We sell garden tools under our own brand and have them made under contract. Owners of mid-sized gardens keep asking us for a robotic lawn mower that needs no buried boundary wire, with a roofed dock that charges it.

1. Volume: 50,000 sets a year, each of one mower and one dock. Factory cost aim: 330 euros a set.
2. It keeps a lawn of 700 m² mown, covering all of it at least every second day. The swath is at least 200 mm wide.
3. The owner can set the cutting height from 35 to 50 mm or over a wider range, in steps of 10 mm or finer.
4. It climbs slopes of 40%.
5. It runs on a 21.6 V lithium-ion battery, with a rated power of 160 W. The dock takes our 25.2 V, 2 A outdoor charger, whose lead ends in a 5.5 x 2.5 mm barrel plug.
6. It finds its place from our free-standing ultra-wideband beacons, and sees obstacles before it reaches them.
7. If it does touch something, a push of 40 N on the nose must be sensed. Touches on the front corners must be sensed too.
8. It is to pass EN 50636-2-107. The blades stop within 2 s when the stop control is pressed, or when the mower is lifted by its nose, tail or either side.
9. Mower and dock stay outdoors all season in sun and rain, and are hosed down: IPX6.
10. With the mower parked, the set fits in 950 mm length, 520 mm width and 500 mm height.
11. The mower weighs at most 16 kg, the set at most 25 kg.
12. A hand pressing down with 100 N on the front edge of the dock's roof does no harm.
13. The owner changes blades with a screwdriver. A dealer changes the battery without disturbing the electronics.

**Design reasoning**

**A lawn from one small battery**

A 220 mm swath at 0.52 m/s covers 0.22 × 0.52 × 3600 = 412 m²/h, or about 310 if a quarter goes on overlap and turns. A 21.6 V, 4 Ah pack holds 86 Wh, which lasts 0.54 h at 160 W and mows about 167 m². So 700 m² takes five runs and four charges. At 2 A a charge needs at least 2 h, say 2.5 h with its slow end, which makes about 12 h in all. That fits every second day, so the pack can stay at 0.76 kg.

**Two driven wheels**

I take 14 kg for the mower. A 40% slope is 21.8°, so its weight pulls back with 14 × 9.81 × 0.371 = 51 N. With 10% rolling resistance the wheels must push 64 N. At 110 mm radius that is 3.5 N·m each. A bought 45 mm planetary gear motor of 30 W gives 4 N·m rated and 8 N·m peak.

Driving all four wheels would grip better. Two more gear motors with their shafts add 1.8 kg, though, which takes the mower to 15.8 kg against a limit of 16, and they raise the cost. I drive the rear wheels, which also steer, and carry the nose on two casters. Forty moulded spikes per tyre provide the grip.

Each 12 mm shaft runs in a 6001 bearing, 30 mm inside the tyre's middle. With the whole mower on one wheel it bends at 137 N × 30 mm / 170 mm³ = 24 MPa, which is low for steel. The bearing sits in a die-cast aluminium mount that clamps the gearbox and leads its heat outside.

**Light blades on a direct drive**

A rigid bar would put its whole mass into a stone or a foot. Three loose blades of about 2.6 g each fold back instead. They swing on an 85 mm radius and reach 110 mm. A 90 W brushless motor turns the disc directly, at 2,500 rpm and 0.3 N·m, so there is no gearbox to buy or seal.

The caster wheels sweep to within 120 mm of the cutter's axis, which leaves the blades just under 10 mm. A much wider cut would need a longer mower.

**Setting the height by hand**

A motorised lift costs another actuator and driver, so the cost aim decides for a knob. The motor stands in a cup that slides in a tower, with three arms resting on a cam ring. The knob turns the ring through gears of 24 and 72 teeth. Seven clicks, 5 mm apart, give 30 to 60 mm.

Between clicks the ramp rises 5 mm in 9.4 mm, steep enough for the cutter's weight to turn the ring back. Each click therefore ends on a level step. Lifting 12 N by 5 mm over 35° of knob takes 0.1 N·m before friction.

**One sealed box inside an open body**

Sealing the outer body would mean a seam of about 1.9 m, and a lid and a stop button to seal as well. I seal an inner tub and cover instead, with 1.5 m of silicone gasket squeezed from 4 to 3 mm. The outer covers may leak and drain.

A rubber bellows closes the gap round the sliding cutter, and lip seals the shafts. Magnets signal the stop button, bumper and casters through the walls. Leads from the top enter by one 12-way and three coaxial sealed sockets in the tub's end walls.

**Touch, lift and stop**

The bumper hangs on four posts in kite-shaped slots, so a push on a corner also wedges it back. Two springs of 2.1 N/mm, preloaded by 4 mm, let it trip after 2.5 mm: 2 × 2.1 × 6.5 = 27 N. The moving mower carries 0.5 × 14 × 0.52² = 1.9 J, and the springs absorb 0.8 J over 16 mm. Motor braking takes part of the rest and the end stop the remainder.

Each caster drops 8 mm when the nose is lifted. Both casters hanging, a tilt over 35° or the stop button opens the drives' relay and shorts the motor windings, whatever the controller does. The 35° leaves 13° above the steepest slope.

**A roof over dry contacts**

Contacts in the dock's floor would lie in run-off and clippings. I put a steel rail on each side of the mower's top and hang two sprung leaves under the hood. The rails are straight for 72 mm, so the mower may stop anywhere in the 44 mm between its parking place and the docking marker. A brush under the hood wipes the panoramic camera at each docking.

The hood stands on legs ahead of the mower's nose. A 100 N hand on its front edge has a 211 mm lever about the legs' front, against 88 mm to the two rear screws. That puts 120 N on each screw, even without the latches. On the hood's 4 mm wall this is 120 / (3.9 × 4) = 8 MPa, and the legs bend at about 1.5 MPa, where ASA bears some 40.

**Materials and processes for 50,000 sets**

At this volume tools pay for themselves, so every cover is injection moulded with draft and few slides. Most covers in the sun are ASA, and the lid is PC. The tub and its cover are PC-ABS, the bumper and tail tough, cheap PP. Glass-filled nylon serves the cup, forks and disc. The wheels are moulded over sintered steel hubs, and the tyres over the wheels. Most small metal parts are headed, stamped or bent.

Motors, battery, cameras, radio and vision computer, keypad, shaft seals and connectors are bought.

**Leads, assembly and service**

The cutter's leads loop over the tower with slack for 15 mm each way. The battery's leads have a bight, so the pack comes out of its floor hatch before it is unplugged.

Casters and drives go into the tub first, then cam ring, cup, boards, gasket and cover. Bellows, shield and disc follow from below. The top is built aside, lowered on and plugged in; tail, bumper, wheels and battery come last. The price is that the plugs are reached only with tail and bumper off.

**Check against the brief**

- Cost: not costed, so the 330 euros aren't shown; parts, tools and assembly have to be priced before release. The hand-set height, two driven wheels, direct cutter drive and PP parts serve it.
- 700 m² every second day: about 12 h by estimate; to be tested. Swath: met, 220 mm where 200 is the least.
- Cutting height: met, 30 to 60 mm in 5 mm steps, for 35 to 50 mm in steps of 10.
- 40% slope: torque met on a straight climb, 3.5 of 4 N·m. Turns on the slope and grip on wet grass are to be tested.
- Power: met on ratings, 150 W of motors and 9 W of electronics. Charger socket: met, 5.5 x 2.5 mm and rated 30 V, 5 A for the charger's 25.2 V, 2 A.
- Beacons and obstacle sight: radio and cameras are fitted; to be tested.
- Touch: 27 N on the nose, under the 40 N asked, met by calculation. Corners and the end-stop blow are to be tested.
- EN 50636-2-107 and the stop within 2 s: to be tested. Lift sensing: missed in part. A tail or one side raised by less than 35° may go unseen, because the rear wheels have no lift sensors and one hanging caster is not enough. Before release each rear wheel needs a lift sensor, and any two wheels or casters left hanging together must stop the blades within the 2 s; one alone can hang over a hollow in the lawn. The rear motor mounts are screwed fast to the tub and seal it, so it has still to be worked out how a rear wheel can sink when it hangs, or its load be felt, without a leak or a loose drive. This adds cost and some weight. The model still lacks the rear lift sensors and the stop for any two hanging.
- IPX6 and weather: to be tested. The cutter motor sits in plastic with no metal path for its heat, so its current is cut back from 80 °C. Its temperature over a 0.54 h run at 0.3 N·m has still to be worked out; if it gets that hot, the cup needs a metal path to the outside. The PP and PC parts in the sun need UV-stabilised grades, which the parts list doesn't name yet.
- Size: met, about 828 x 460 x 445 mm within 950 x 520 x 500.
- Mass: met, about 14 kg and 21.4 kg, against limits of 16 and 25.
- Hand on the roof: the legs and rear screws hold by calculation; the roof's edge and the screws' seats are to be tested.
- Service: met. Each blade has one screw, and the battery hatch four.

design.py (build123d, millimetres) builds the pieces and their assembly, and ends with product, the parts list, where each made piece names the folder of its shop programs. Its other words: bodies: what moves as one, the first standing still; joins: how the copies of a body hold; joints: a tree, each at 0 in the pose drawn; stops: copies that meet at the end of a range; couples: gears, screws, belts and cables; followers: pushed along until they touch; springs: their two ends; cables: drawn only; order: each copy with the way it comes from, and how far; show: about six seconds of the product at work; bends: pressed aside as the other moves; yearly: how many are made in a year; spec: the ratings, loads, sizes and flows of such a product; drives: what moves each axis; tools: tool points with their payload. Part 1 of 4:

FILE: design.py
"""Wire-free robotic lawn mower, parked nose first in its hooded charging dock.

x runs forward, y to the mower's left, z up; the origin lies on the floor under the rear axle.
Large mouldings are built in that frame, small pieces about their own axis.
An outline is a list of corners (x, y, radius); a "half" gives the left side only, from rear to front.
"""
import math
from functools import cache

from build123d import *


WALL = 3.4  # covers
HULL = 4  # tub, chassis cover, bumper, wheels and hood
PILOT, CLEAR, BOSS = 3.15, 4.4, 8.6  # for thread-forming screws 3.9
SMALL_PILOT, SMALL_CLEAR, SMALL_BOSS = 2.35, 3.3, 6.6  # for thread-forming screws 2.9
PCB = 1.6
SIDES = (-1, 1)  # copy 1 is on the right, copy 2 on the left

# Drive wheels
LAWN_Z = 15  # the dock's tread ribs, on which the wheels stand
WHEEL_R, TYRE_R, RIM_R = 110, 100, 95.5
AXLE_Z = LAWN_Z + WHEEL_R
WHEEL_Y, WHEEL_W = 163, 46  # inner face, width
WEB_Z = 43.5  # the wheel's outer face, from its inner one
SPIKES = 20  # in each of two staggered rows
CAP_R, CAP_LEGS, CATCH_Z = 87.4, 4, 27
HUB_Z0, HUB_Z1, HUB_LIP, HUB_HEX, HUB_FLOOR, HUB_HOLE = 11, 31, 2, 19, 4, 8.5  # the steel hub in the wheel
KEY_H = 2  # the ribs on the rim that lock the tyre
SHAFT_D, SHAFT_FLATS, SHAFT_PLAY, SHAFT_END = 12, 9, 0.05, 17
MOUNT_Y, MOUNT_T = 150, 4  # face of the tub's motor pad
MOUNT_SCREWS = [(u, v) for u in (-21.5, 21.5) for v in (-21.5, 21.5)]
GEARBOX_D, GEARBOX_PCD, GEARMOTOR_L = 45, 36, 116
BEARING_Z, BEARING_D, BEARING_W = 2.2, 28, 8  # 6001 bearing in the mount
SEAL_Z, SEAL_D, MOUNT_H = 12.5, 22, 20  # 12 x 22 x 7 lip seal in its nose
O_RING_R = 25  # O-ring 48 x 2

# Casters
PLATE_Z = 12  # the dock's floor
CASTER_R, CASTER_W, TRAIL = 45, 30, 22
CASTER_Z = PLATE_Z + CASTER_R
SWIVELS = [(337, -84), (337, 84)]  # each caster can turn right round in the dock's lane
CROWN_Z, COLLAR_Z, TUBE_TOP, DROP = 105, 115, 146, 8
STEM_D, STEM_TOP, TUBE_D, FORK_W = 10, 158, 19.4, 21.3
BAND_D, BAND_W, BAND_T = 21.8, 6, 0.6  # the dust cap's ear clamp, shut

# Shell: rows of (height over the axle line, slope along x, half outline)
SKIRT_Z, LIP_Z, ARCH_R = 135, 141, 123
SHELL_FOOT = [(-197, 0, 900), (-194, 128, 40), (-118, 210.5, 30), (60, 211, 900), (437, 206, 120), (444, 0, 900)]
SHELL_ROWS = [
    (176, -0.02, [(-193, 0, 900), (-190, 123, 40), (-116, 207, 30), (60, 206, 900), (415, 196, 112), (422, 0, 900)]),
    (210, -0.058, [(-188, 0, 900), (-185, 117, 40), (-114, 201, 30), (60, 197, 900), (398, 183, 100), (405, 0, 900)]),
]
CREASE_Z, CREASE_SLOPE = 238, -0.1
CREASE = [(-177, 0, 900), (-174, 106, 40), (-110, 186, 30), (60, 181, 900), (383, 165, 86), (390, 0, 900)]
ROOF_Z, ROOF_SLOPE = 246.5, -0.1
ROOF = [(-138, 0, 500), (-135, 62, 30), (-88, 118, 25), (60, 117, 500), (360, 105, 60), (365, 0, 500)]
FENDER_R, FENDER_Y, FENDER_LEAN = 131, 213, 1.5
TAIL_SEAM = [(-215, 247), (-95, 175.5)]  # the slanted seam between shell and tail, as (x, z)
ANTENNA_X, ANTENNA_Z, ANTENNA_TOP, ANTENNA_FLARE = -107, 288, 435, 7
RAIN_STUDS, RAIN_Z = [(-122, -110), (-107, -110)], 253.5
RAIN_BOSS, RAIN_L = 6, 14
SHELL_PILLARS = [(-120, 148, 232), (140, 157, 207), (245, 157, 197)]  # x, y, top
CONSOLE_SEATS = [(-10, 106, 240), (150, 112, 232), (300, 112, 232)]

# Tail: rows of (height, half outline)
TAIL_Z, TAIL_RIDGE_Z = 85, 122
TAIL_ROWS = [
    (80, [(-174, 0, 900), (-171, 104, 40), (-123, 203, 12), (-60, 207, 0)]),
    *((z, [(-186.2, 0, 900), (-183, 112, 40), (-128, 207, 12), (-60, 211, 0)]) for z in (TAIL_RIDGE_Z - 1, TAIL_RIDGE_Z + 1)),
    (182, [(-167, 0, 900), (-164, 100, 40), (-117, 205, 12), (-60, 209, 0)]),
    (232, [(-187, 0, 900), (-184, 116, 40), (-118, 200, 12), (-60, 204, 0)]),
]
TAIL_POSTS, TAIL_SHELF_Z = [(-148, -70), (-148, 70)], 152

# Bumper
BUMPER_Z0, BUMPER_KNEE, BUMPER_Z1 = 64.5, 103, 133
BUMPER_FOOT = [(90, 216, 0), (250, 216, 1500), (461, 210, 135), (468, 0, 900)]
BUMPER_TOP = [(90, 207.5, 0), (250, 207.5, 1500), (436, 202, 120), (443, 0, 900)]
BUMPER_END = [(80, 50), (108.5, 50), (109.5, BUMPER_KNEE, 5), (128, BUMPER_KNEE + 0.5, 6), (130, 140), (80, 140)]
BUMP, BUMPER_TRIP = 16, 2.5  # it trips early, and the springs and the motors' braking slow the mower in the rest of its stroke
BUMPER_SLOT = [(0, 0), (BUMPER_TRIP + 1, BUMPER_TRIP + 1), (BUMP + 0.8, 0.7)]  # half of where a post can go: a push on a flank also wedges the bumper back
BUMPER_POSTS = [(170, 164), (310, 164)]
POST_END = BUMPER_Z1 - HULL - 0.2
SPRING_X, SPRING_Y, SPRING_D, SPRING_L = 258, 162, 14, 36
SPRING_Z = BUMPER_Z1 + SPRING_D / 2
BUMPER_MAGNETS, MAGNET_D, MAGNET_H = [(408, -55), (408, 55)], 25, 10

# Console (the grey band), deck, lid and controls
BAND = [(-80, 0, 60), (-102, 72, 25), (-48, 130, 110), (140, 131.5, 900), (371, 131, 28), (375, 0, 900)]
LEDGE_FOOT = [(84, 179.4, 0), (382.6, 164.6, 86), (389.6, 0, 900)]
LEDGE_TOP, LEDGE_Z, LEDGE_SLOPE = [(88, 129, 0), (369, 129, 28), (373, 0, 900)], 239.5, -0.068
CONSOLE_Z, CONSOLE_T, WELL_Z, PLATEAU_Z = 253, 2.5, 241, 268
DECK_FOOT = [(-75, 0, 60), (-95, 68, 22), (-42, 128, 110), (140, 134, 900), (376, 134, 32), (380, 0, 900)]
DECK_TOP = [(-64, 0, 60), (-70, 42, 12), (-48, 66, 40), (140, 68, 900), (367, 68, 12), (369, 0, 900)]
DECK_Z, DECK_SLOPE, DECK_T = 263, 0.017, 2.5
DECK_SCREWS = [(30, 80), (150, 80), (290, 80)]
STRIP_W = 62  # half width of the dark strip
HINGE_X, LID_H, LID_L = 245.5, 7, 253
TRUNNION_D, CRADLE_Y, LID_BEAM_Y = 8, STRIP_W + 1.6, 55.6
LID_MAGNET = (-239, 44)  # from the hinge
HINGE_Z = DECK_Z + DECK_SLOPE * HINGE_X - LID_H
LID_TILT = math.degrees(math.atan(DECK_SLOPE))
WINDOW_X, WINDOW_L, WINDOW_W = -48, 45, 100  # from the hinge
STOP_X, STOP_L, STOP_W, STOP_H = -32, 46, 80, 31
STOP_HINGE, STOP_RIM, STOP_TURN = 74, 11, 3  # its hinge lies ahead of its middle, level with its rim; 3 degrees are 3.9 mm there
STOP_ARM_Y, STOP_PIN_D, STOP_EAR, STOP_MAGNET_Z, STOP_SPRINGS = 32, 5, 13.5, 4.6, [(0, -22), (0, 22)]
STOP_KEEPERS, STOP_KEEPER_Z = [(STOP_X + STOP_HINGE + 6.2, side * 37.5) for side in SIDES], WELL_Z + STOP_RIM + STOP_PIN_D / 2 + 0.2
RAIL_X0, RAIL_X1, RAIL_Y, RAIL_Z = 258, 340, 135.5, 245.8
RAIL_D, RAIL_BEND, RAIL_LEG, RAIL_FLAT, RAIL_HOLE, RAIL_HOLE_AT = 4, 5, 24, 10, 4.3, 4.5
RAIL_FLAT_T, RAIL_FLAT_W, RAIL_PAD_Y = 0.4 * RAIL_D, 1.96 * RAIL_D, 124.5
RAIL_SCREWS, RAIL_SEAT_Z = [(x, side * (RAIL_Y - RAIL_LEG + RAIL_HOLE_AT)) for side in SIDES for x in (RAIL_X0, RAIL_X1)], RAIL_Z + RAIL_FLAT_T / 2
BAND_VENTS = [(-88, -78), (-64, -32)]  # recesses under the deck's rear edge, from x to x
PANORAMA_X, PANORAMA_R, PANORAMA_H = 328, 32, 37
PANORAMA_PCD = 36
EYE_X, EYE_Z, EYE_W, EYE_H = 366, 234, 84, 18  # front camera's window
EYE_SCREWS, EYE_EAR_Z = [(355, -76), (355, 76)], 238
KEYPAD_X, DRAINS = 185, [(-50, 52), (130, 52), (235.2, 30)]  # in the well

# Sealed chassis
TUB = [(-138, 141.5, 45), (378, 141.5, 45)]
REAR_FLOOR, FRONT_FLOOR, RIM_Z, COVER_Z = 95, 118, 175, 192
FLOOR_Z = FRONT_FLOOR + HULL
GUARD_Z = 76
GASKET_INSET, GROOVE_Z = -1.5, 172
COVER_SCREWS = [(-147.5, 25), (-75, 151), (70, 151), (195, 151), (285, 151), (387.5, 50)]
VENT, VENT_Z = (-76, -35), COVER_Z + 8  # on a boss, over the water that runs off the cover
WALL_SOCKET_Z, TOP_SOCKET_Y = 154, 0  # the top's leads end in sealed sockets in the tub's end walls
COAX_SOCKETS = [(-1, -46), (1, -18), (1, 18)]  # rear (-1) or front wall, and y: antenna, front camera, panoramic camera
TOP_SOCKET = {"thread": 16, "flange": 20, "bore": 12, "tail": 15, "plug": 15, "outlet": 16}  # M12 connector, IEC 61076-2-101
COAX_SOCKET = {"thread": 12, "flange": 16, "bore": 8, "tail": 13, "plug": 11, "outlet": 11}
SOCKET_FACE = 4
BATTERY_X, BATTERY = -88, (74, 132, 42)
BATTERY_Z = REAR_FLOOR + 6
BAY, BAY_TOP = [(-125.4, 66.4, 6.4), (-43, 66.4, 6.4)], 119  # the battery's shaft, open to below
HATCH_SCREWS, HATCH_T, HATCH_PLAY = [(-115, 80), (-55, 80)], 3.2, 0.3
CORD, CORD_GAP, CORD_SEAT = 3, 2.35, 3.9  # O-ring 130 x 3 round the hatch's spigot, squeezed 22%
STRAP_POSTS, STRAP_W, STRAP_T = [(-82, -78), (-82, 78)], 18, 2
STRAP_Z = BATTERY_Z + BATTERY[2] + 2
MAIN_AT, MAIN_SIZE = (-33.5, 0, 156), (143, 170)
MAIN_HOLES = [(x, y) for x in (-64.5, -2.5, 64.5) for y in (-78, 78)]
SOCKETS = {  # on the main board
    "battery": (-20.5, 84.6), "thermistor": (-41, 78), "charge": (-54, 78), "computer": (-65, -31), "keypad": (-65, 21), "rain": (-65, 5),
    "stop": (-49, -78), "right lift": (-33, -78), "left lift": (-17, -78), "right bumper": (9, -78), "left bumper": (22, -78),
    **{f"{motor} motor": (64, y) for motor, y in (("right", -50), ("cutter", 0), ("left", 50))},
    **{f"{motor} encoder": (66, y) for motor, y in (("right", -34), ("cutter", 16), ("left", 66))},
}
HALL_SIZE, HALL_HOLES, HALL_SOCKET = (20, 34), [(0, -12.5), (0, 12.5)], (-5.5, 0)
HALL_AT = [*((x - 22.5, y, 151.5) for x, y in SWIVELS), *((362.8, y, 133) for _, y in BUMPER_MAGNETS)]  # a caster's magnet gives 2.8 to 9.6 mT; the bumper's 8.3, and 10.2 where it trips
STOP_HALL_AT, TURRET, TURRET_Z = (STOP_X - 7, 0, 226), (37, 51), WELL_Z - 3.6  # in a turret of the cover, under the button: 7 to 12 mT
COMPUTER_AT, COMPUTER_HOLES = (292, 0, 133), [(x, y) for x in (-32, 32) for y in (-62, 62)]

# Cutter and its height setting
CUTTER_X, CUT_R, LIFT = 170, 110, 15  # 220 mm cut, 45 +- 15 mm high
BLADE_Z = LAWN_Z + 45
BLADE_L, BLADE_W, BLADE_T, PIVOT_R, BLADE_HOLE = 35, 18, 0.6, 85, 5.3
BLADE_TIP = 24.6  # from its pivot
DISC_Z, DISC_R, HUB_PCD = 62, 95, 19
HUB_D, HUB_H, HUB_BORE, HUB_PILOT, HUB_SPIGOT, SET_SCREW_Z = 28, 12, 8, 12, 3, 6
CUP_Z0, CUP_Z1, CUP_R, MOTOR_Z, MOTOR_PCD = 79, 161, 40.3, 90, 40
SHIELD_Z, SHIELD_PCD, SHIELD_SCREWS = 77.8, 67, 6
MOUTH_ANGLE, MOUTH_Z = 134, BLADE_Z + 12  # the shield's skirt is open ahead and behind, so the grass reaches the blades upright
ARM_Z, ARM_R = 154.2, 2.2  # axis and radius of the arms' round undersides
TOWER_R, TOWER_TOP = 40.3, 178
CLAMP_PCD, CLAMP_SCREWS, RUBBER, BEAD = 129, 8, 1.2, 0.4  # the bellows' flanges, and their beads: squeezed 25%
MODULE, RING_TEETH, PINION_TEETH, GEAR_W = 1.5, 72, 24, 8
KNOB_X = CUTTER_X - MODULE * (RING_TEETH + PINION_TEETH) / 2
KNOB_TURN, CLICKS, DETENT_R = 150, 7, 16.5  # degrees each way
RING_TURN, LANDING = KNOB_TURN * PINION_TEETH / RING_TEETH, 2.5  # degrees each way, of the cam ring and of each level step
KEEPERS = [(CUTTER_X + 60.5, 0), (CUTTER_X, 60.5), (CUTTER_X, -60.5)]
KEEPER_Z = FLOOR_Z + GEAR_W + 0.3
KNOB_BOSS_Z, POINTER_W, PLUNGER_Z = 227.5, 4.2, WELL_Z + 1.8

# Dock
BASE_T = 4.4
RAMP = [(-118, 229, 32), (220, 229, 0)]
BANK = [(162, 230, 3), (641, 230, 10)]
BANK_TOP, BANK_Z, PLINTH_Z = [(167, 184, 12), (601, 184, 10)], 34, 52
TREAD_PITCH, TREADS = 11.5, range(-9, 12)
LANE, LANE_DRAFT = [(150, 177, 0), (265, 142, 200), (492, 142, 14)], 15  # the casters' lane at its floor, with the funnel that leads them in
PEG_HOLES = [(2, 205, 7), (166, 112, 7), (467, 112, 7), (620, 205, 13)]  # x, y, floor of the recess
HOOD = [(290, 0, 900), (305, 180, 45), (599, 180, 8)]
HOOD_Z, HOOD_DRAFT = 371, 0.55
LEG = [(250, 10), (508, 10), (504.5, 163, 30), (457, 222.5, 25), (250, 229.5)]
PORTAL_W, PORTAL_Z = 146, 344
LATCH_X, LATCH_W, LATCH_Z = 552, 21, 62
HOOD_SCREW_Y, HOOD_SCREW_Z = 100, BANK_Z + 5.5  # in the hood's back
LINER, LINER_Z, LINER_T = [*HOOD[:2], (523, 180, 12)], 355, HULL  # the hood's inner skin
LINER_SCREWS = [(380, 140), (490, 140)]
MARKER_Z = 115
COLLAR_TOP, COLLAR_Z1 = [(350, 0, 900), (358, 135, 40), (594, 135, 8)], 403
TOP_CAP, TOP_CAP_Z, CAP_FOOT, CAP_DRAFT = [(367, 0, 900), (373, 125, 35), (592, 125, 6)], 442, 4, 1.2
CAP_LID, DOCK_H = [(364, 0, 900), (370, 125, 35), TOP_CAP[-1]], 445
LAMP_X, LAMP_Z, LAMP_W, LAMP_H = 372.4, 426.5, 36, 5
LID_GROOVE = [*TOP_CAP[:2], (*TOP_CAP[2][:2], 14)]
SPONGE, SPONGE_GROOVE, CAP_SEAL, LID_SEAL = 3, 2.15, 1.5, 8  # two cords, squeezed 28%, and how far inside the top cap's outline they lie
COLLAR_SCREWS = [(385, 60), (385, 118), (570, 118)]
TOP_SCREWS, TOP_SEAT_Z = [(402, 95), (555, 95)], COLLAR_Z1 + 16
CONTACT_X, CONTACT_Z, CONTACT_T, CONTACT_W = 331, 326, 0.8, 14
CONTACT_Y, CONTACT_FREE = RAIL_Y + RAIL_D / 2 - 0.2, 6  # free, the leaf leans in by 6 degrees: 3 N on the rail, which it follows 7 mm each way
CONTACT_HOLES, CONTACT_LEAD, CONTACT_L, CONTACT_FOOT = (10, 20), 28, 88, 32
CONTACT_BEND, WING_L, WING_H, WING_ANGLE = 2, 6, 22, 30
BRUSH_X, BRUSH_Z, BRUSH_SCREWS, BRUSH_SWEEP = 312, LINER_Z - LINER_T, [(0, -38), (0, 38)], 16
SOCKET_Z = 110
DOCK_BOARD_AT, DOCK_BOARD, RISER = (480, 0, COLLAR_Z1 + 9), (70, 50), (550, 0)
DOCK_HOLES, DOCK_SOCKETS = [(u, v) for u in (-30, 30) for v in (-20, 20)], [(28, -8), (28, 8)]
LAMP_SOCKET, DOCK_VENT, RISER_WAYS = (-17, -20), (480, 60), [(u, v) for u in (-3, 3) for v in (-3, 3)]


# ---------------------------------------------------------------- features


def both(places):
    """Each place, and its twin on the other side."""
    return [(p[0], side * p[1], *p[2:]) for p in places for side in SIDES]


def whole(half):
    """The full outline from its left half."""
    return [*half, *((x, -y, r) for x, y, r in reversed(half) if y)]


def polar(r, angle):
    return r * math.cos(math.radians(angle)), r * math.sin(math.radians(angle))


def lean(height, draft):
    return abs(height) * math.tan(math.radians(draft))


def rounded(corners, plane=Plane.XY, inset=0.0):
    """A closed wire of lines and arcs through corners (u, v, radius), moved in by inset."""
    points = [Vector(c[0], c[1]) for c in corners]
    following = points[1:] + points[:1]
    sense = math.copysign(1, sum(p.cross(q).Z for p, q in zip(points, following)))
    ways = [(q - p).normalized() for p, q in zip(points, following)]
    bends = []
    for k, corner in enumerate(corners):
        a, b = ways[k - 1], ways[k]
        turn = math.atan2(a.cross(b).Z, a.dot(b))
        at = points[k] + Vector(-a.Y - b.Y, a.X + b.X) * (sense * inset / (1 + a.dot(b)))
        r = max(corner[2] - inset * math.copysign(1, turn * sense), 0.3) if len(corner) > 2 and corner[2] else 0
        reach = r * math.tan(abs(turn) / 2)
        bends.append([at - a * reach, at + (b - a).normalized() * (r / math.cos(turn / 2) - r), at + b * reach] if r else [at])
    bends = [[plane.from_local_coords(p) for p in bend] for bend in bends]
    edges = []
    for bend, onward in zip(bends, bends[1:] + bends[:1]):
        if len(bend) == 3:
            edges.append(Edge.make_three_point_arc(*bend))
        if (onward[0] - bend[-1]).length > 1e-6:
            edges.append(Edge.make_line(bend[-1], onward[0]))
    return Wire(edges)


def plan(half, z, slope=0.0, inset=0.0):
    """A symmetric outline in the plane that is z high over the axle and rises by slope along x."""
    plane = Plane((0, 0, z), x_dir=(1, 0, slope), z_dir=(-slope, 0, 1))
    return rounded([(x * math.hypot(1, slope), y, r) for x, y, r in whole(half)], plane, inset)


def faceted(*wires):
    return Solid.make_loft(wires, ruled=True)


def prism(corners, z0, z1, draft=1.0, inset=0.0):
    """An outline drawn from z0 to z1, narrowing on the way by its draft."""
    return faceted(rounded(corners, Plane.XY.offset(z0), inset), rounded(corners, Plane.XY.offset(z1), inset + lean(z1 - z0, draft)))


def block(x0, x1, y0, y1, z0, z1, r=0.0, draft=1.0):
    return prism([(x0, y0, r), (x1, y0, r), (x1, y1, r), (x0, y1, r)], z0, z1, draft)


def pad(length, width, z0, z1, r=0.0, draft=1.0):
    """A block about the origin."""
    return block(-length / 2, length / 2, -width / 2, width / 2, z0, z1, r, draft)


def rib(a, b, thickness, z0, z1, draft=0.55):
    """A rib from a to b, with its root at z0."""
    a, b = Vector(*a), Vector(*b)
    side = Vector(a.Y - b.Y, b.X - a.X).normalized() * (thickness / 2)
    return prism([(p.X, p.Y) for p in (a - side, b - side, b + side, a + side)], z0, z1, draft)


def pin(d, z0, z1, draft=0.0, at=(0, 0)):
    """A boss or hole of diameter d at z0, narrowing toward z1 by its draft."""
    plane = Plane((at[0], at[1], z0), x_dir=(0.8, 0.6, 0), z_dir=(0, 0, z1 - z0))
    if not draft:
        return Solid.make_cylinder(d / 2, abs(z1 - z0), plane)
    return Solid.make_cone(d / 2, d / 2 - lean(z1 - z0, draft), abs(z1 - z0), plane)


def pilot(d, mouth, floor, at=(0, 0)):
    """A cored hole for a thread-forming screw."""
    return pin(d, mouth, floor, 0.5, at)


def across(profile, y0, y1):
    """A side profile of (x, z, radius), drawn from y0 to y1."""
    return Solid.extrude(Face(rounded(profile, Plane.XZ.offset(-y0))), (0, y1 - y0, 0))


def along(profile, x0, x1):
    """A cross profile of (y, z, radius), drawn from x0 to x1."""
    return Solid.extrude(Face(rounded(profile, Plane.YZ.offset(x0))), (x1 - x0, 0, 0))


def spun(profile):
    """A profile of (r, z, radius), turned about z."""
    return Solid.revolve(Face(rounded(profile, Plane.XZ)), 360, Axis.Z)


def border(half, middle, width, z0, z1, draft=2.0):
    """A rib or groove that follows an outline, with its middle so far inside it."""
    return prism(whole(half), z0, z1, draft, middle - width / 2) - prism(whole(half), z0, z1, -draft, middle + width / 2)


def tube(bore, outside, z0, z1):
    return spun([(bore / 2, z0), (outside / 2, z0), (outside / 2, z1), (bore / 2, z1)])


def cut(*shapes):
    add(list(shapes), mode=Mode.SUBTRACT)


def keep(shape):
    add(shape, mode=Mode.INTERSECT)


def outward(side, y, x=0.0, z=AXLE_Z):
    """The place of a piece whose own z points out of the right (-1) or left (1) side."""
    return Location((x, side * y, z), (-90 * side, 0, 0))


def below(x, y, z):
    """The place of a screw that is driven from below."""
    return Location((x, y, z), (180, 0, 0))


def flatted(d, flat, z0, z1, draft=0.0, flats=1):
    """A round shaft or bore with one or two flats, each flat away from its axis."""
    with BuildPart() as part:
        add(pin(d, z0, z1, draft))
        keep(block(-flat if flats == 2 else -d, flat, -d, d, z0, z1, draft=draft))
    return part.part


def spur_gear(teeth, z0, z1, phase=0.0, backlash=0.25):
    """Involute teeth of 20 degrees; at phase 0 a tooth lies on +x."""
    pitch = MODULE * teeth / 2
    base, root, tip = pitch * math.cos(math.radians(20)), pitch - 1.25 * MODULE, pitch + MODULE

    def roll(r):
        angle = math.acos(min(base / r, 1))
        return math.tan(angle) - angle

    def half_tooth(r):
        return math.degrees((math.pi * MODULE - backlash) / (4 * pitch) + roll(pitch) - roll(r))

    radii = [root + (tip - root) * k / 5 for k in range(6)]
    edges = []
    for k in range(teeth):
        middle = phase + 360 * k / teeth
        up = [(*polar(r, middle - half_tooth(r)), z0) for r in radii]
        down = [(*polar(r, middle + half_tooth(r)), z0) for r in reversed(radii)]
        onward = (*polar(root, middle + 360 / teeth - half_tooth(root)), z0)
        edges += [Edge.make_spline(up), Edge.make_line(up[-1], down[0]), Edge.make_spline(down), Edge.make_line(down[-1], onward)]
    return Solid.extrude(Face(Wire(edges)), (0, 0, z1 - z0))


def crease(x):
    return CREASE_Z + CREASE_SLOPE * x


# ---------------------------------------------------------------- the mower's covers
# Each body() gives the outer shape at depth 0, and the room inside at depth 1.


@cache
def shell_body(depth=0.0):
    t, side = WALL * depth, 3.7 * depth
    lip, top = plan(SHELL_FOOT, LIP_Z, 0, 0.3 + side), plan(CREASE, CREASE_Z - t, CREASE_SLOPE, 2.2 * depth)
    foot = SKIRT_Z - 4 * depth
    with BuildPart() as roof:
        add(faceted(top, plan(ROOF, ROOF_Z - t, ROOF_SLOPE, 0.4 * depth)))
        keep(block(-250, 10 - t, -250, 250, 200, 300, draft=0))
    with BuildPart() as fender:
        arch = spun([(0, -95), (FENDER_R - 2 - t, -95), (FENDER_R - t, -3 - 0.4 * t), (FENDER_R - 3 - 0.4 * t, -t), (0, -t)])
        add(outward(1, FENDER_Y) * Rot(FENDER_LEAN, 0, 0) * Rot(0, 0, 90) * arch)
        keep(block(-200, 200, 0, 250, foot, 300, draft=0))
    with BuildPart() as body:
        add(Solid.make_loft([lip, *(plan(half, z, slope, side) for z, slope, half in SHELL_ROWS), top]))
        add(faceted(plan(SHELL_FOOT, foot, 0, side), lip))
        add(roof.part)
        add([fender.part, fender.part.mirror(Plane.XZ)])
        cut(faceted(plan(BAND, CREASE_Z - t, CREASE_SLOPE, -0.5 - t), plan(BAND, CREASE_Z + 40, CREASE_SLOPE, -1.3 - t)))  # the console's seat
    return body.part


def tail_cut(gap=0.0):
    """All that lies under the slanted seam."""
    return across([*((x, z - gap) for x, z in TAIL_SEAM), (TAIL_SEAM[1][0], 60), (TAIL_SEAM[0][0], 60)], -240, 240)


def arch_cuts():
    return [outward(side, 0) * Rot(0, 0, 90 * side) * pin(2 * ARCH_R, 196, 240) for side in SIDES]


def make_shell():
    with BuildPart() as room:
        add(shell_body(1))
        add(pin(29.5, 245, ANTENNA_Z - WALL, 5, (ANTENNA_X, 0)))
        with Locations((ANTENNA_X - ANTENNA_FLARE, 0)):
            add(spun([(0, 245), (14, 245), (13.4, 259), (8, 263), (4.5, 270), (0, 270)]))
        cut(*(pin(BOSS + 1, z + 30, z, 1, (x, y)) for x, y, z in both(SHELL_PILLARS)))
        cut(*(pin(10, RAIN_Z + 6, RAIN_Z - RAIN_BOSS, 1, at) for at in RAIN_STUDS))
    with BuildPart() as shell:
        add(shell_body())
        with Locations((ANTENNA_X, 0)):
            add(spun([(0, 252), (20.5, 252), (20, 260), (17, 266, 8), (15.3, ANTENNA_Z, 1.5), (0, ANTENNA_Z)]))
        with Locations((ANTENNA_X - ANTENNA_FLARE, 0)):  # the base sweeps out to the rear
            add(spun([(0, 252), (17, 252), (16.5, 261), (10, 266, 10), (7, 274), (0, 274)]))
        add([pin(14.5, crease(x) - 2, z, 1, (x, y)) for x, y, z in both(CONSOLE_SEATS)])
        cut(room.part)
        cut(tail_cut(), *arch_cuts())
        cut(prism(whole([(-67, 72, 8), (-25, 96, 10), (340, 96, 25)]), 180, 260, 0))  # opening under the console
        with Locations((ANTENNA_X, 0)):
            cut(pin(12.3, ANTENNA_Z - 6, ANTENNA_Z + 1), block(-30, -13.9, -6, 6, ANTENNA_Z + 1, 266, draft=5))  # socket hole, key slot
        cut(*(pilot(PILOT, z, z + (17 if x < 0 else 14), at=(x, y)) for x, y, z in both(SHELL_PILLARS)))
        cut(*(pin(9.2, crease(x) - 6, z - 3, 1, (x, y)) for x, y, z in both(CONSOLE_SEATS)))
        cut(*(pin(CLEAR, z - 4, z + 1, at=(x, y)) for x, y, z in both(CONSOLE_SEATS)))
        with Locations(*RAIN_STUDS):
            cut(pin(10, RAIN_Z + 6, RAIN_Z, 5), pin(4, RAIN_Z - 8, RAIN_Z + 1))
    return shell.part


@cache
def tail_body(depth=0.0):
    t = WALL * depth
    with BuildPart() as band:  # the fender's rim runs on down the arch
        rim = spun([(0, -25), (FENDER_R - 1 - t, -25), (FENDER_R - t, -3.5 - 0.8 * t), (ARCH_R - 4, -t), (0, -t)])
        add(outward(1, FENDER_Y) * Rot(FENDER_LEAN, 0, 0) * rim)
        keep(block(-200, -70, 0, 250, TAIL_Z - 4, 220, draft=0))
    with BuildPart() as body:
        add(faceted(*(plan(half, z, 0, t) for z, half in TAIL_ROWS)))
        add([band.part, band.part.mirror(Plane.XZ)])
    return body.part


def tail_trims():
    """What is taken from the tail's body: above the seam, under its lower edge, and the wheel arches."""
    (x0, z0), (x1, z1) = TAIL_SEAM
    rim = [(x0, z0 - 0.6), (x1, z1 - 0.6), (x1, TAIL_Z + 1), (x0, TAIL_Z - 1.5), (x0, 60), (0, 60), (0, 260), (x0, 260)]
    return [across(rim, -240, 240), outward(1, 0) * pin(2 * ARCH_R, -240, 240)]


def tail_holes():
    return [pin(CLEAR, 40, TAIL_SHELF_Z + 1, at=at) for at in TAIL_POSTS]


def make_tail():
    forward = Rot(0, 90, 0)  # the tail leaves its mould along x
    with BuildPart() as room:
        add(tail_body(1))
        for x, y in TAIL_POSTS:  # shelves with two gussets each
            with Locations((0, y, TAIL_SHELF_Z - 1.65)):
                cut(forward * pad(3.8, 26, -190, x + 6.5, draft=0.52))
                cut(*(forward * block(-4, 14, v - 1.2, v + 1.2, -190, x + 2, draft=0.55) for v in (-10, 10)))
    with BuildPart() as tail:
        add(tail_body())
        cut(room.part)
        for trim in tail_trims():
            cut(trim)
        with Locations(*((0, y, z) for y in (-72, -24, 24, 72) for z in (94, 102, 110))):
            cut(forward * pad(3, 38, -190, -165, 1.2, draft=0))  # vent slots
        cut(*tail_holes())
    return tail.part


@cache
def bumper_body(depth=0.0):
    t = HULL * depth
    return faceted(plan(BUMPER_FOOT, BUMPER_Z0 - depth, 0, t), plan(BUMPER_FOOT, BUMPER_KNEE - 0.3 * t, 0, 1 + t), plan(BUMPER_TOP, BUMPER_Z1 - t, 0, 0.5 * t))


def make_bumper():
    nose, pocket = TUB[-1][0] - lean(RIM_Z - BUMPER_Z1, 1) + BUMP + 0.05, SPRING_D / 2 + 0.5
    with BuildPart() as room:
        add(bumper_body(1))
        ribs = [((x, 186), (x, 220)) for x in (150, 200, 250, 290)] + [((432, 50), (470, 50)), ((412, 128), (445, 152)), ((372, 172), (388, 210))]
        cut(*(rib((a[0], s * a[1]), (b[0], s * b[1]), 2.4, BUMPER_Z1, 108) for a, b in ribs for s in (-1, 1)))
    with BuildPart() as bumper:
        add(bumper_body())
        cut(room.part)
        cut(across(BUMPER_END, -240, 240))
        cut(prism(whole([(60, 146, 0), (nose, 146, 46)]), 120, 140, 0))  # room for the tub, whose front wall ends the stroke
        with Locations(*both(BUMPER_POSTS)):
            cut(prism(whole([(x, y, 0.02) for x, y in BUMPER_SLOT]), 125, 135, 0, -4.4))
        cut(*(pin(11, 125, 135, at=(x, y)) for x, y, _ in both(SHELL_PILLARS[1:])))  # the driver's way to the shell's screws
        with Locations(*both([(SPRING_X + SPRING_L, SPRING_Y)])):  # spring pockets
            add(block(-14, 3, -pocket - 2.6, pocket + 2.6, BUMPER_Z1 - 1, BUMPER_Z1 + SPRING_D - 1, draft=0.6))
            cut(block(-20, 0.1, -pocket, pocket, BUMPER_Z1 + SPRING_D, BUMPER_Z1, draft=0.6))
        with Locations(*BUMPER_MAGNETS):
            add([pin(MAGNET_D + 4, BUMPER_Z1 - 1, BUMPER_Z1 + 2.5, 1), pin(BOSS, BUMPER_Z1 - 1, BUMPER_Z1 - 14, 1)])
            cut(pin(MAGNET_D + 0.4, BUMPER_Z1, BUMPER_Z1 + 4), pilot(PILOT, BUMPER_Z1, BUMPER_Z1 - 12))
    return bumper.part


@cache
def console_body(depth=0.0):
    t, top = 3 * depth, CONSOLE_T * depth
    ledge_top = plan([(LEDGE_TOP[0][0] + 30 * depth, *LEDGE_TOP[0][1:]), *LEDGE_TOP[1:]], LEDGE_Z - t, LEDGE_SLOPE, t)
    with BuildPart() as body:
        add(faceted(plan(BAND, CREASE_Z - depth, CREASE_SLOPE, t), plan(BAND, CONSOLE_Z - top, 0, 2 + t)))
        if depth:
            foot = [(LEDGE_FOOT[0][0] + 30 * depth, *LEDGE_FOOT[0][1:]), *LEDGE_FOOT[1:]]
            add(faceted(plan(foot, CREASE_Z - depth, CREASE_SLOPE, 4 + t / 2), ledge_top))
        else:
            add(faceted(plan(LEDGE_FOOT, CREASE_Z, CREASE_SLOPE), plan(LEDGE_FOOT, CREASE_Z + 2, CREASE_SLOPE, 0.8), ledge_top))
        add(block(HINGE_X + LID_H + 0.5 + top, 363 - top, top - STRIP_W + 0.5, STRIP_W - 0.5 - top, 247, PLATEAU_Z - top, 4, 0.6))
        add(block(-65 - depth, 60, -66 - depth, 66 + depth, CONSOLE_Z - 4, WELL_Z - 12 - depth, draft=0))  # the well hangs below the band
        cut(block(-58 - t, 240 + t, -59 - t, 59 + t, CONSOLE_Z + 1, WELL_Z - t, 5 + t, 2))  # the well under the lid
    return body.part


def rail_holes(side):
    """The slots that pass a rail's flat ends."""
    return [outward(side, 0, x, RAIL_Z) * pad(RAIL_FLAT_W + 0.4, RAIL_D + 0.3, RAIL_PAD_Y - 1, 220, 1, 0) for x in (RAIL_X0, RAIL_X1)]


def eye_window():
    return Location((0, 0, EYE_Z), (0, 90, 0)) * pad(EYE_H, EYE_W, EYE_X, 430, 5, 0)


CATCH_TOP = HINGE_Z + DECK_SLOPE * LID_MAGNET[0] - 0.5  # the two magnets pull 5 N over this gap, where the lid weighs 0.6 N


def make_console():
    under, floor = CONSOLE_Z - CONSOLE_T, WELL_Z - 3
    plunger, catch = (KNOB_X + DETENT_R, 0), (HINGE_X + LID_MAGNET[0], LID_MAGNET[1])
    apex, (u, v) = -(POINTER_W / 2 + 0.05) / math.sin(math.radians(KNOB_TURN)), polar(40, KNOB_TURN)
    with BuildPart() as knob_stop:
        add(spun([(24.4, WELL_Z - 1), (27.4, WELL_Z - 1), (27.2, WELL_Z + 7), (24.6, WELL_Z + 7)]))
        keep(prism([(apex, 0), (apex + u, v), (apex + u, -v)], WELL_Z - 1, WELL_Z + 8, 0.55))
    with BuildPart() as vents:
        add([block(x0, x1, side * 70, side * 140, CONSOLE_Z + 1, CONSOLE_Z - 3) for x0, x1 in BAND_VENTS for side in SIDES])
        cut(prism(whole(BAND), CONSOLE_Z - 4, CONSOLE_Z + 2, 2, 3.2))
    with BuildPart() as room:
        add(console_body(1))
        cut(*(pin(BOSS + 0.6, under + 1, z, 1, (x, y)) for x, y, z in both(CONSOLE_SEATS)))
        cut(*(pin(BOSS + 0.4, under + 1, EYE_EAR_Z, 1, at) for at in EYE_SCREWS))
        cut(*(pin(9.6, under + 1, RAIL_SEAT_Z, 1, at) for at in RAIL_SCREWS))
        cut(pin(22, floor + 1, KNOB_BOSS_Z, 1, (KNOB_X, 0)))
        cut(pin(13.5, floor + 1, WELL_Z - 9, 1, plunger))
        for side in SIDES:
            cut(*(block(x - 7, x + 7, side * (RAIL_PAD_Y - 0.06), side * 133, under + 1, RAIL_Z - 5.5, draft=0.55) for x in (RAIL_X0, RAIL_X1)))
    with BuildPart() as console:
        add(console_body())
        cut(room.part)
        for side in SIDES:
            cut(block(RAIL_X0 - 9, RAIL_X1 + 6, side * 128.2, side * 140, CONSOLE_Z + 1, RAIL_Z - 6))  # the rail's recess
            cut(*rail_holes(side))
            with Locations(outward(side, 0, (RAIL_X0 + RAIL_X1) / 2, RAIL_Z)):  # this rib backs the rail
                add(pad(RAIL_X1 - RAIL_X0 - 2 * RAIL_BEND - 2, 2.4, 127.6, RAIL_Y - RAIL_D / 2))
        with Locations(*RAIL_SCREWS):  # for brass inserts M4
            add(pin(9.6, CONSOLE_Z - 1, RAIL_SEAT_Z + 8, 1))
            cut(pin(5, RAIL_SEAT_Z, RAIL_SEAT_Z + 8))
        cut(vents.part)
        cut(eye_window())
        with Locations(*both([(HINGE_X - 4, CRADLE_Y)])):  # cradles for the lid
            add(pad(24, 3.7, CONSOLE_Z - 1, HINGE_Z + 2))
        r = TRUNNION_D / 2 + 0.15
        cut(across([(HINGE_X - r - 0.15, HINGE_Z + 3), (HINGE_X - r, HINGE_Z - r, r - 0.05), (HINGE_X + r, HINGE_Z - r, r - 0.05), (HINGE_X + r + 0.15, HINGE_Z + 3)], -75, 75))
        for x, gap in ((2, 0), (125, 0.3)):  # rests for the lid
            with Locations(*both([(x, 60.6)])):
                add(pad(6, 2.6, CONSOLE_Z - 1, HINGE_Z - DECK_SLOPE * (HINGE_X - x + 3) - gap))
        with Locations(catch):  # the catch magnet's post
            add(pin(10.2, WELL_Z - 1, CATCH_TOP, 1))
            cut(pin(6.2, CATCH_TOP, CATCH_TOP - 3), pin(4.6, CATCH_TOP - 2, floor + 2, 1))
        cut(*(pin(5, floor - 1, WELL_Z + 1, at=at) for at in both(DRAINS)))
        with Locations(*((STOP_X + x, y) for x, y in STOP_SPRINGS)):  # seats of the button's springs
            add(spun([(2.6, WELL_Z - 1), (4.3, WELL_Z - 1), (4.1, WELL_Z + 3), (2.8, WELL_Z + 3)]))
        x, z, r = STOP_X + STOP_HINGE, WELL_Z + STOP_RIM, STOP_PIN_D / 2 + 0.15  # cradles for the button's hinge, and posts for their keepers
        add([block(x - 5.5, x + 5.5, side * (STOP_ARM_Y + 1.4), side * (STOP_ARM_Y + 4.4), WELL_Z - 1, STOP_KEEPER_Z) for side in SIDES])
        add([pin(SMALL_BOSS + 0.3, WELL_Z - 1, STOP_KEEPER_Z, 0.6, at) for at in STOP_KEEPERS])
        cut(across([(x - r - 0.1, z + 4), (x - r, z - r, r - 0.05), (x + r, z - r, r - 0.05), (x + r + 0.1, z + 4)], -45, 45))
        cut(*(pilot(SMALL_PILOT, STOP_KEEPER_Z, STOP_KEEPER_Z - 11, at=at) for at in STOP_KEEPERS))
        with Locations((KNOB_X, 0)):  # the knob's bearing, stop and ticks
            cut(pin(16.4, WELL_Z + 1, KNOB_BOSS_Z - 1, 0.5))
            add(knob_stop.part)
            with PolarLocations(31, CLICKS, -KNOB_TURN, 2 * KNOB_TURN, endpoint=True):
                cut(block(0, 6, -0.6, 0.6, WELL_Z + 1, WELL_Z - 0.5, draft=3))
        cut(pin(7, WELL_Z - 10, WELL_Z + 1, at=plunger))  # for a brass insert M6
        cut(pin(14, floor - 1, WELL_Z + 1, at=(KEYPAD_X, 0)))  # for the keypad's lead
        with Locations((PANORAMA_X, 0)):
            cut(pin(14, PLATEAU_Z - 4, PLATEAU_Z + 1), *(pin(3.4, PLATEAU_Z - 4, PLATEAU_Z + 1, at=polar(PANORAMA_PCD / 2, a)) for a in (60, 180, 300)))
        cut(*(pin(SMALL_CLEAR, under - 1, CONSOLE_Z + 1, at=at) for at in both(DECK_SCREWS)))
        cut(*(pilot(PILOT, z, under + 0.8, at=(x, y)) for x, y, z in both(CONSOLE_SEATS)))
        cut(*(pilot(PILOT, EYE_EAR_Z, under, at=at) for at in EYE_SCREWS))
    return console.part


@cache
def deck_body(depth=0.0):
    t = DECK_T * depth
    return faceted(plan(DECK_FOOT, CONSOLE_Z + 0.5 - depth, 0, t), plan(DECK_FOOT, CONSOLE_Z + 3 - 0.6 * t, 0, 1.1 * t),
                   plan(DECK_FOOT, 259.5 - t, 0.008, 6 + 0.4 * t), plan(DECK_TOP, DECK_Z - t, DECK_SLOPE))


def make_deck():
    with BuildPart() as room:
        add(deck_body(1))
        with Locations(*both([(HINGE_X, CRADLE_Y + 0.6)])):  # keeps the lid's trunnions down
            cut(pad(6, 3, 270, HINGE_Z + TRUNNION_D / 2 + 0.2))
        with Locations(*both([(STOP_X, STOP_W / 2 + 2.2)])):  # stops the button's ears
            cut(pad(20, 4.5, 270, WELL_Z + STOP_EAR))
    with BuildPart() as deck:
        add(deck_body())
        cut(room.part)
        x0, x1, w = STOP_X - STOP_L / 2 - 0.5, HINGE_X - LID_L - 0.8, STOP_W / 2 + 0.5
        cut(prism(whole([(x0, w, 8.5), (x1, w, 0.5), (x1, STRIP_W, 4), (363.5, STRIP_W, 4.5)]), 250, 275, 0))  # button, lid and camera plateau
        for x, y in both(DECK_SCREWS):
            roof = DECK_Z - DECK_T + 0.85 * DECK_SLOPE * x
            add(pin(SMALL_BOSS + 0.3, roof + 0.5, CONSOLE_Z, 1, (x, y)))
            cut(pilot(SMALL_PILOT, CONSOLE_Z, roof - 0.3, at=(x, y)))
    return deck.part


def trunnion_bores():
    return [outward(side, 0, 0, 0) * pin(4.4, 100, LID_BEAM_Y - 1, 0.55) for side in SIDES]


def make_lid():
    """About its hinge; it reaches back along -x."""
    half = STRIP_W - 0.7
    notch = [(x - LID_L, y, 8) for x, y in ((-15, -20), (15, -20), (15, 20), (-15, 20))]
    with BuildPart() as beam:  # carries a push on the open lid to its hinge
        add([rib((1 - LID_L, 0), (3.4, 0), 2.45, LID_H - 2, -12), rib((-22, 0), (3.6, 0), 4.2, LID_H - 2, -12)])
        keep(across([(-LID_L, 6), (5, 6), (5, -1.5), (0, -6.3), (-6.5, -6.6), (-14, -11), (-90, -11), (-LID_L, 0.5)], -3, 3))
    with BuildPart() as room:
        add(block(2.5 - LID_L, 10, 2.5 - half, half - 2.5, -1, LID_H, 1.5))
        keep(across([(-LID_L, -1), (LID_H - 2.45, -1), (LID_H - 2.55, LID_H - 2.5, LID_H - 2.6), (-LID_L, LID_H - 2.5)], -70, 70))
        cut(*(rib((-LID_L, y), (WINDOW_X - 32, y), 1.5, LID_H - 2, 1.5) for y in (-32, 32)))
        cut(prism(notch, LID_H, -2, 1, -2.5), pin(9.6, LID_H - 2, 0, 1, LID_MAGNET))
    with BuildPart() as lid:
        add(block(-LID_L, 15, -half, half, 0, LID_H, 3.5))
        keep(across([(-LID_L - 5, 0), (LID_H, 0), (LID_H - 0.1, LID_H, LID_H - 0.2), (-LID_L - 5, LID_H)], -70, 70))
        cut(room.part)
        for side in SIDES:  # hollow trunnions
            add(Pos(0, side * LID_BEAM_Y) * beam.part)
            add([outward(side, 0, 0, 0) * pin(TRUNNION_D, LID_BEAM_Y, CRADLE_Y + 3), rib((0, side * LID_BEAM_Y), (0, side * (half - 1)), TRUNNION_D + 0.1, LID_H - 2, 0)])
        add([rib((x, 1 - half), (x, half - 1), 2, LID_H - 2, -5) for x in (-2.3, 2.3)])  # two webs tie the trunnions together
        cut(*trunnion_bores())
        with Locations((WINDOW_X, 0)):
            cut(pad(WINDOW_L + 0.4, WINDOW_W + 0.4, LID_H - 1.1, LID_H + 1, 3.2, 0), pad(WINDOW_L - 10, WINDOW_W - 10, 3, LID_H, 3, 0))
        cut(prism(notch, LID_H + 1, -1, 1))  # a finger hooks under the edge here
        cut(pin(6.2, 0, 3, at=LID_MAGNET))
    return lid.part


def make_stop_button():
    """Its origin lies on the floor of the well. It swings on two arms, so it can't cock wherever it is struck."""
    outline = whole([(-STOP_L / 2, STOP_W / 2, 8), (STOP_L / 2, STOP_W / 2, 8)])
    under, end = STOP_H - 2.5, STOP_L / 2
    ribs = [rib((1.5 - end, side * STOP_ARM_Y), (STOP_HINGE, side * STOP_ARM_Y), 2.8, under + 1, 0) for side in SIDES]
    with BuildPart() as room:
        add(faceted(*(rounded(outline, Plane.XY.offset(z), inset) for z, inset in ((STOP_RIM - 1, 2.3), (under - 1.5, 3.3), (under, 5.2)))))
        cut(*ribs)
    with BuildPart() as arms:  # at full stroke they lie on the floor, and take the blow
        add(ribs)
        keep(across([*((x, lean(STOP_HINGE - x, STOP_TURN)) for x in (-end, end)), (STOP_HINGE, STOP_RIM - 2), (STOP_HINGE, STOP_RIM), (-end, STOP_RIM)], -STOP_W, STOP_W))
    with BuildPart() as button:
        add(faceted(*(rounded(outline, Plane.XY.offset(z), inset) for z, inset in ((STOP_RIM, 0), (STOP_H - 3, 1), (STOP_H, 4.5)))))
        add(pad(18, STOP_W + 8, STOP_RIM, STOP_EAR))  # ears under the deck
        cut(room.part)
        add(arms.part)
        add(outward(1, 0, STOP_HINGE, STOP_RIM) * pin(STOP_PIN_D, -STOP_ARM_Y - 6, STOP_ARM_Y + 6))
        with Locations(*STOP_SPRINGS):
            add(pin(8.1, under + 1, STOP_RIM, 1.2))
            cut(pin(4.9, STOP_RIM, under, 0.7))
        add(pin(14.8, under + 1, STOP_MAGNET_Z, 1.2))  # the magnet's tube
        cut(pin(10.3, STOP_MAGNET_Z - 0.6, STOP_MAGNET_Z + 5, 1), pin(9.4, STOP_MAGNET_Z + 2, under, 1))
    return button.part


def make_knob():
    """Its origin lies on the floor of the well."""
    end = KNOB_BOSS_Z - WELL_Z - 4
    with BuildPart() as knob:
        add(spun([(0, 14), (22.6, 14, 2), (23, 1.2), (20.6, 1.2), (20.3, 11.5), (DETENT_R + 1.4, 11.5), (DETENT_R + 1.25, 2), (DETENT_R - 1.25, 2),
                  (DETENT_R - 1.4, 11.5), (9.6, 11.5), (9.45, 0), (8.06, 0), (7.87, end + 0.6), (7.4, end), (0, end)]))
        with PolarLocations(25, 16, 11.25):
            cut(pin(6, 15, 0, 1))  # grip
        add(rib((22, 0), (27.5, 0), POINTER_W, 1.2, 7))  # pointer and stop
        with PolarLocations(DETENT_R, CLICKS, -KNOB_TURN, 2 * KNOB_TURN, endpoint=True):
            cut(along([(-2.4, 1.5), (2.4, 1.5), (0, 3.2)], -2, 2))  # a notch for every 5 mm of height
        cut(flatted(11.5, 4.15, end, 11.5, 0.55), pin(13.2, end, end + 5, 30))  # the cone finds the pinion's shaft
    return knob.part


# ---------------------------------------------------------------- sealed chassis


@cache
def tub_body(depth=0.0):
    t = HULL * depth
    with BuildPart() as body:
        add(prism(whole(TUB), RIM_Z + depth, REAR_FLOOR + t, 1, t))
        cut(across([(38 - 0.7 * t, 80), (47 - t, FRONT_FLOOR + t, 4 + t), (420, FRONT_FLOOR + t), (420, 80)], -160, 160))
    return body.part


def tub_posts():
    """x, y, underside of the floor and top of each post for a 2.9 screw."""
    posts = [(MAIN_AT[0] + x, y, REAR_FLOOR, MAIN_AT[2]) for x, y in MAIN_HOLES]
    posts += [(x, y, REAR_FLOOR, STRAP_Z) for x, y in STRAP_POSTS]
    posts += [(x + u, y + v, FRONT_FLOOR, z) for x, y, z in HALL_AT for u, v in HALL_HOLES]
    posts += [(COMPUTER_AT[0] + x, y, FRONT_FLOOR, COMPUTER_AT[2]) for x, y in COMPUTER_HOLES]
    return posts + [(x, y, FRONT_FLOOR, KEEPER_Z) for x, y in KEEPERS]


def clamp_screws():
    return [polar(CLAMP_PCD / 2, 360 * (k + 0.5) / CLAMP_SCREWS) for k in range(CLAMP_SCREWS)]


def motor_bore(side):
    return outward(side, 0) * pin(GEARBOX_D + 1.4, MOUNT_Y + 1, 134, 1)


def wall_place(end, y):
    """The place of a socket on the tub's rear (-1) or front (1) wall: z points out, and x up."""
    x = TUB[end > 0][0] - end * lean(RIM_Z - WALL_SOCKET_Z, 1)
    return Location(Plane((x, y, WALL_SOCKET_Z), x_dir=(end * lean(1, 1), 0, 1), z_dir=(end, 0, -lean(1, 1))))

def wall_holes(end):
    sockets = [(-1, TOP_SOCKET_Y, TOP_SOCKET), *((wall, y, COAX_SOCKET) for wall, y in COAX_SOCKETS)]
    return [Location((TUB[end > 0][0], y, WALL_SOCKET_Z), (0, 90 * end, 0)) * pin(size["thread"] + 0.3, -HULL - 1.5, 80) for wall, y, size in sockets if wall == end]


def gasket_ring(rows):
    """A band along the rim, from rows of (height, half width)."""
    with BuildPart() as band:
        add(faceted(*(plan(TUB, z, 0, GASKET_INSET - w) for z, w in rows)))
        cut(faceted(*(plan(TUB, z, 0, GASKET_INSET + w) for z, w in rows)))
    return band.part


def bay(*rows):
    """The battery bay's outline, through rows of (height, how far it is widened)."""
    return faceted(*(plan(BAY, z, 0, -wider) for z, wider in rows))


def make_tub():
    seat, step = CORD_GAP - HATCH_PLAY, REAR_FLOOR + CORD_SEAT
    with BuildPart() as room:
        add(tub_body(1))
        cut(*(pin(SMALL_BOSS + lean(top - floor, 1.1), floor + 1, top, 0.55, (x, y)) for x, y, floor, top in tub_posts()))
        cut(*(pin(TUBE_D, FRONT_FLOOR + 1, TUBE_TOP, 0.5, at) for at in SWIVELS))
        for x, y in SWIVELS:
            cut(*(rib((x + a, y + b), (x + u, y + v), 2.2, FRONT_FLOOR + 1, TUBE_TOP - 11) for a, b, u, v in ((8, 0, 38, 0), (-8, 0, -89, 0), (0, 8, 0, 30), (0, -8, 0, -30))))
        with Locations((CUTTER_X, 0)):
            cut(pin(2 * TOWER_R + 7.2, FRONT_FLOOR + 1, TOWER_TOP, 0.5))
            cut(*(pin(SMALL_BOSS + 0.3, FRONT_FLOOR + 1, FLOOR_Z + 5.5, 1, at) for at in clamp_screws()))
        cut(pin(9.7, FRONT_FLOOR + 1, FLOOR_Z + 10, 0.7, (KNOB_X, 0)))  # the pinion's journal
        cut(bay((REAR_FLOOR + 1, seat + 2.7), (step + 1.5, seat + 2.5), (step + 4, 2.7), (BAY_TOP, 2.5)))
        cut(*(pin(10.5, REAR_FLOOR + 1, REAR_FLOOR + 12.5, 1, at) for at in both(HATCH_SCREWS)))
        for side in SIDES:  # floor and wall ribs
            cut(*(rib((x, side * 79.5), (x, side * 145), 2.6, FRONT_FLOOR + 1, FLOOR_Z + 21) for x in (90, 145, 200, 248)))
            cut(*(rib((x, side * 88), (x, side * 145), 2.3, REAR_FLOOR + 1, BATTERY_Z + 24) for x in (-85, -48)))
            cut(rib((50, side * 80), (248.5, side * 80), 2.6, FRONT_FLOOR + 1, FLOOR_Z + 22))
            cut(*(rib((x, side * 126), (x, side * 145), 2.8, FRONT_FLOOR + 1, RIM_Z - 8) for x in (62, 118, 172, 224, 272)))
        cut(rib((53, -145), (53, 145), 2.8, FRONT_FLOOR + 1, FLOOR_Z + 26), rib((248, -81), (248, 81), 2.6, FRONT_FLOOR + 1, FLOOR_Z + 22))  # bulkheads round the cutter
    with BuildPart() as tub:
        add(tub_body())
        add(prism(whole(TUB), RIM_Z, GROOVE_Z - HULL, 1, -6.5))
        add([pin(BOSS + 0.6, RIM_Z, RIM_Z - 15, 1, at) for at in both(COVER_SCREWS)])
        add([pin(BOSS + 0.8, RIM_Z, TAIL_SHELF_Z, 1, at) for at in TAIL_POSTS])
        for x, y in both(COVER_SCREWS):  # a gusset ties each boss to the wall
            wall = (x, math.copysign(139, y)) if abs(y) > 140 else (x - math.copysign(12, x), y)
            add(rib((x, y), wall, 2.8, RIM_Z, RIM_Z - 14.5))
        add([rib((x, y), (x + 12.5, y), 3, RIM_Z, TAIL_SHELF_Z + 0.5) for x, y in TAIL_POSTS])
        for side in SIDES:
            add(rib((40, side * 136), (250, side * 136), 3.3, FRONT_FLOOR + 1, GUARD_Z))  # finger guard beside the cutter
            for x, y in BUMPER_POSTS:
                add([pin(9.5, RIM_Z, POST_END, 0.5, (x, side * y)), rib((x, side * 138), (x, side * y), 3.2, RIM_Z, BUMPER_Z1 + 0.5)])
            add(rib((SPRING_X - 1.3, side * 138), (SPRING_X - 1.3, side * (SPRING_Y + SPRING_D / 2 + 3.5)), 3.3, RIM_Z, BUMPER_Z1 + 1))  # spring seat
            add([rib((SPRING_X - 1, side * y), (SPRING_X + 4.5, side * y), 2.4, RIM_Z, BUMPER_Z1 + 2) for y in (SPRING_Y - SPRING_D / 2 - 1.3, SPRING_Y + SPRING_D / 2 + 1.3)])
            add(rib((SPRING_X - 1, side * SPRING_Y), (SPRING_X + 10, side * SPRING_Y), 2.6, RIM_Z, SPRING_Z + SPRING_D / 2 + 0.6))
            with Locations(outward(side, 0)):
                add([pin(54.5, 138, MOUNT_Y, 1), *(pin(BOSS + 0.4, 138, MOUNT_Y, 1, at) for at in MOUNT_SCREWS)])
        cut(room.part)
        with Locations((CUTTER_X, 0)):
            add(pin(2 * TOWER_R + 7.2 - lean(RIM_Z - FRONT_FLOOR - 1, 0.5) * 2, RIM_Z, TOWER_TOP, 0.5))
            cut(pin(2 * TOWER_R + 1.1, TOWER_TOP + 1, FRONT_FLOOR - 1, 0.5))
            with PolarLocations(0, 3):
                cut(block(36, 48, -3, 3, TOWER_TOP + 1, ARM_Z - ARM_R - LIFT - 0.5, draft=0.55))  # key slots
            cut(*(pilot(SMALL_PILOT, FRONT_FLOOR, FLOOR_Z + 3.5, at=at) for at in clamp_screws()))
        cut(gasket_ring([(GROOVE_Z, 2.45), (RIM_Z + 1, 2.55)]))
        cut(motor_bore(-1), motor_bore(1), *wall_holes(-1), *wall_holes(1))
        cut(bay((REAR_FLOOR - 1, seat + 1), (REAR_FLOOR + 0.6, seat + 0.04), (step, seat)), bay((step - 1, 0.2), (BAY_TOP + 1, 0)))
        with Locations(*both(HATCH_SCREWS)):  # for brass inserts M4
            cut(pin(5, REAR_FLOOR, REAR_FLOOR + 8), pin(4.4, REAR_FLOOR, REAR_FLOOR + 10))
        cut(*(outward(side, 0) * pilot(PILOT, MOUNT_Y, MOUNT_Y - 10.5, at=at) for side in SIDES for at in MOUNT_SCREWS))
        cut(*(pilot(PILOT, RIM_Z, RIM_Z - 13.2, at=at) for at in both(COVER_SCREWS)))
        cut(*(pilot(PILOT, TAIL_SHELF_Z, RIM_Z - 3, at=at) for at in TAIL_POSTS))
        with Locations(*both(BUMPER_POSTS)):
            cut(pilot(PILOT, POST_END, POST_END + 14), pin(4.8, RIM_Z, POST_END + 16.5, 0.5))
        with Locations(*SWIVELS):
            cut(spun([(0, FRONT_FLOOR), (6, FRONT_FLOOR), (6, FRONT_FLOOR + 9), (5.7, FRONT_FLOOR + 9.5), (5.6, TUBE_TOP - 14), (5.7, TUBE_TOP - 9.5), (6, TUBE_TOP - 9), (6, TUBE_TOP), (0, TUBE_TOP)]))  # seats of two bushes
        cut(pin(5, FRONT_FLOOR, FLOOR_Z + 7.5, 1, (KNOB_X, 0)))
        cut(*(pilot(SMALL_PILOT, top, top - 9.5, at=(x, y)) for x, y, _, top in tub_posts()))
        cut(*(pin(4.6, floor, top - 12, 0.55, (x, y)) for x, y, floor, top in tub_posts() if top - floor > 20))
    return tub.part


def make_gasket():
    """Drawn free: the cover squeezes it by a quarter."""
    with BuildPart() as gasket:
        add(gasket_ring([(GROOVE_Z, 0.9), (GROOVE_Z + 2, 2), (GROOVE_Z + 4, 0.9)]))
    return gasket.part
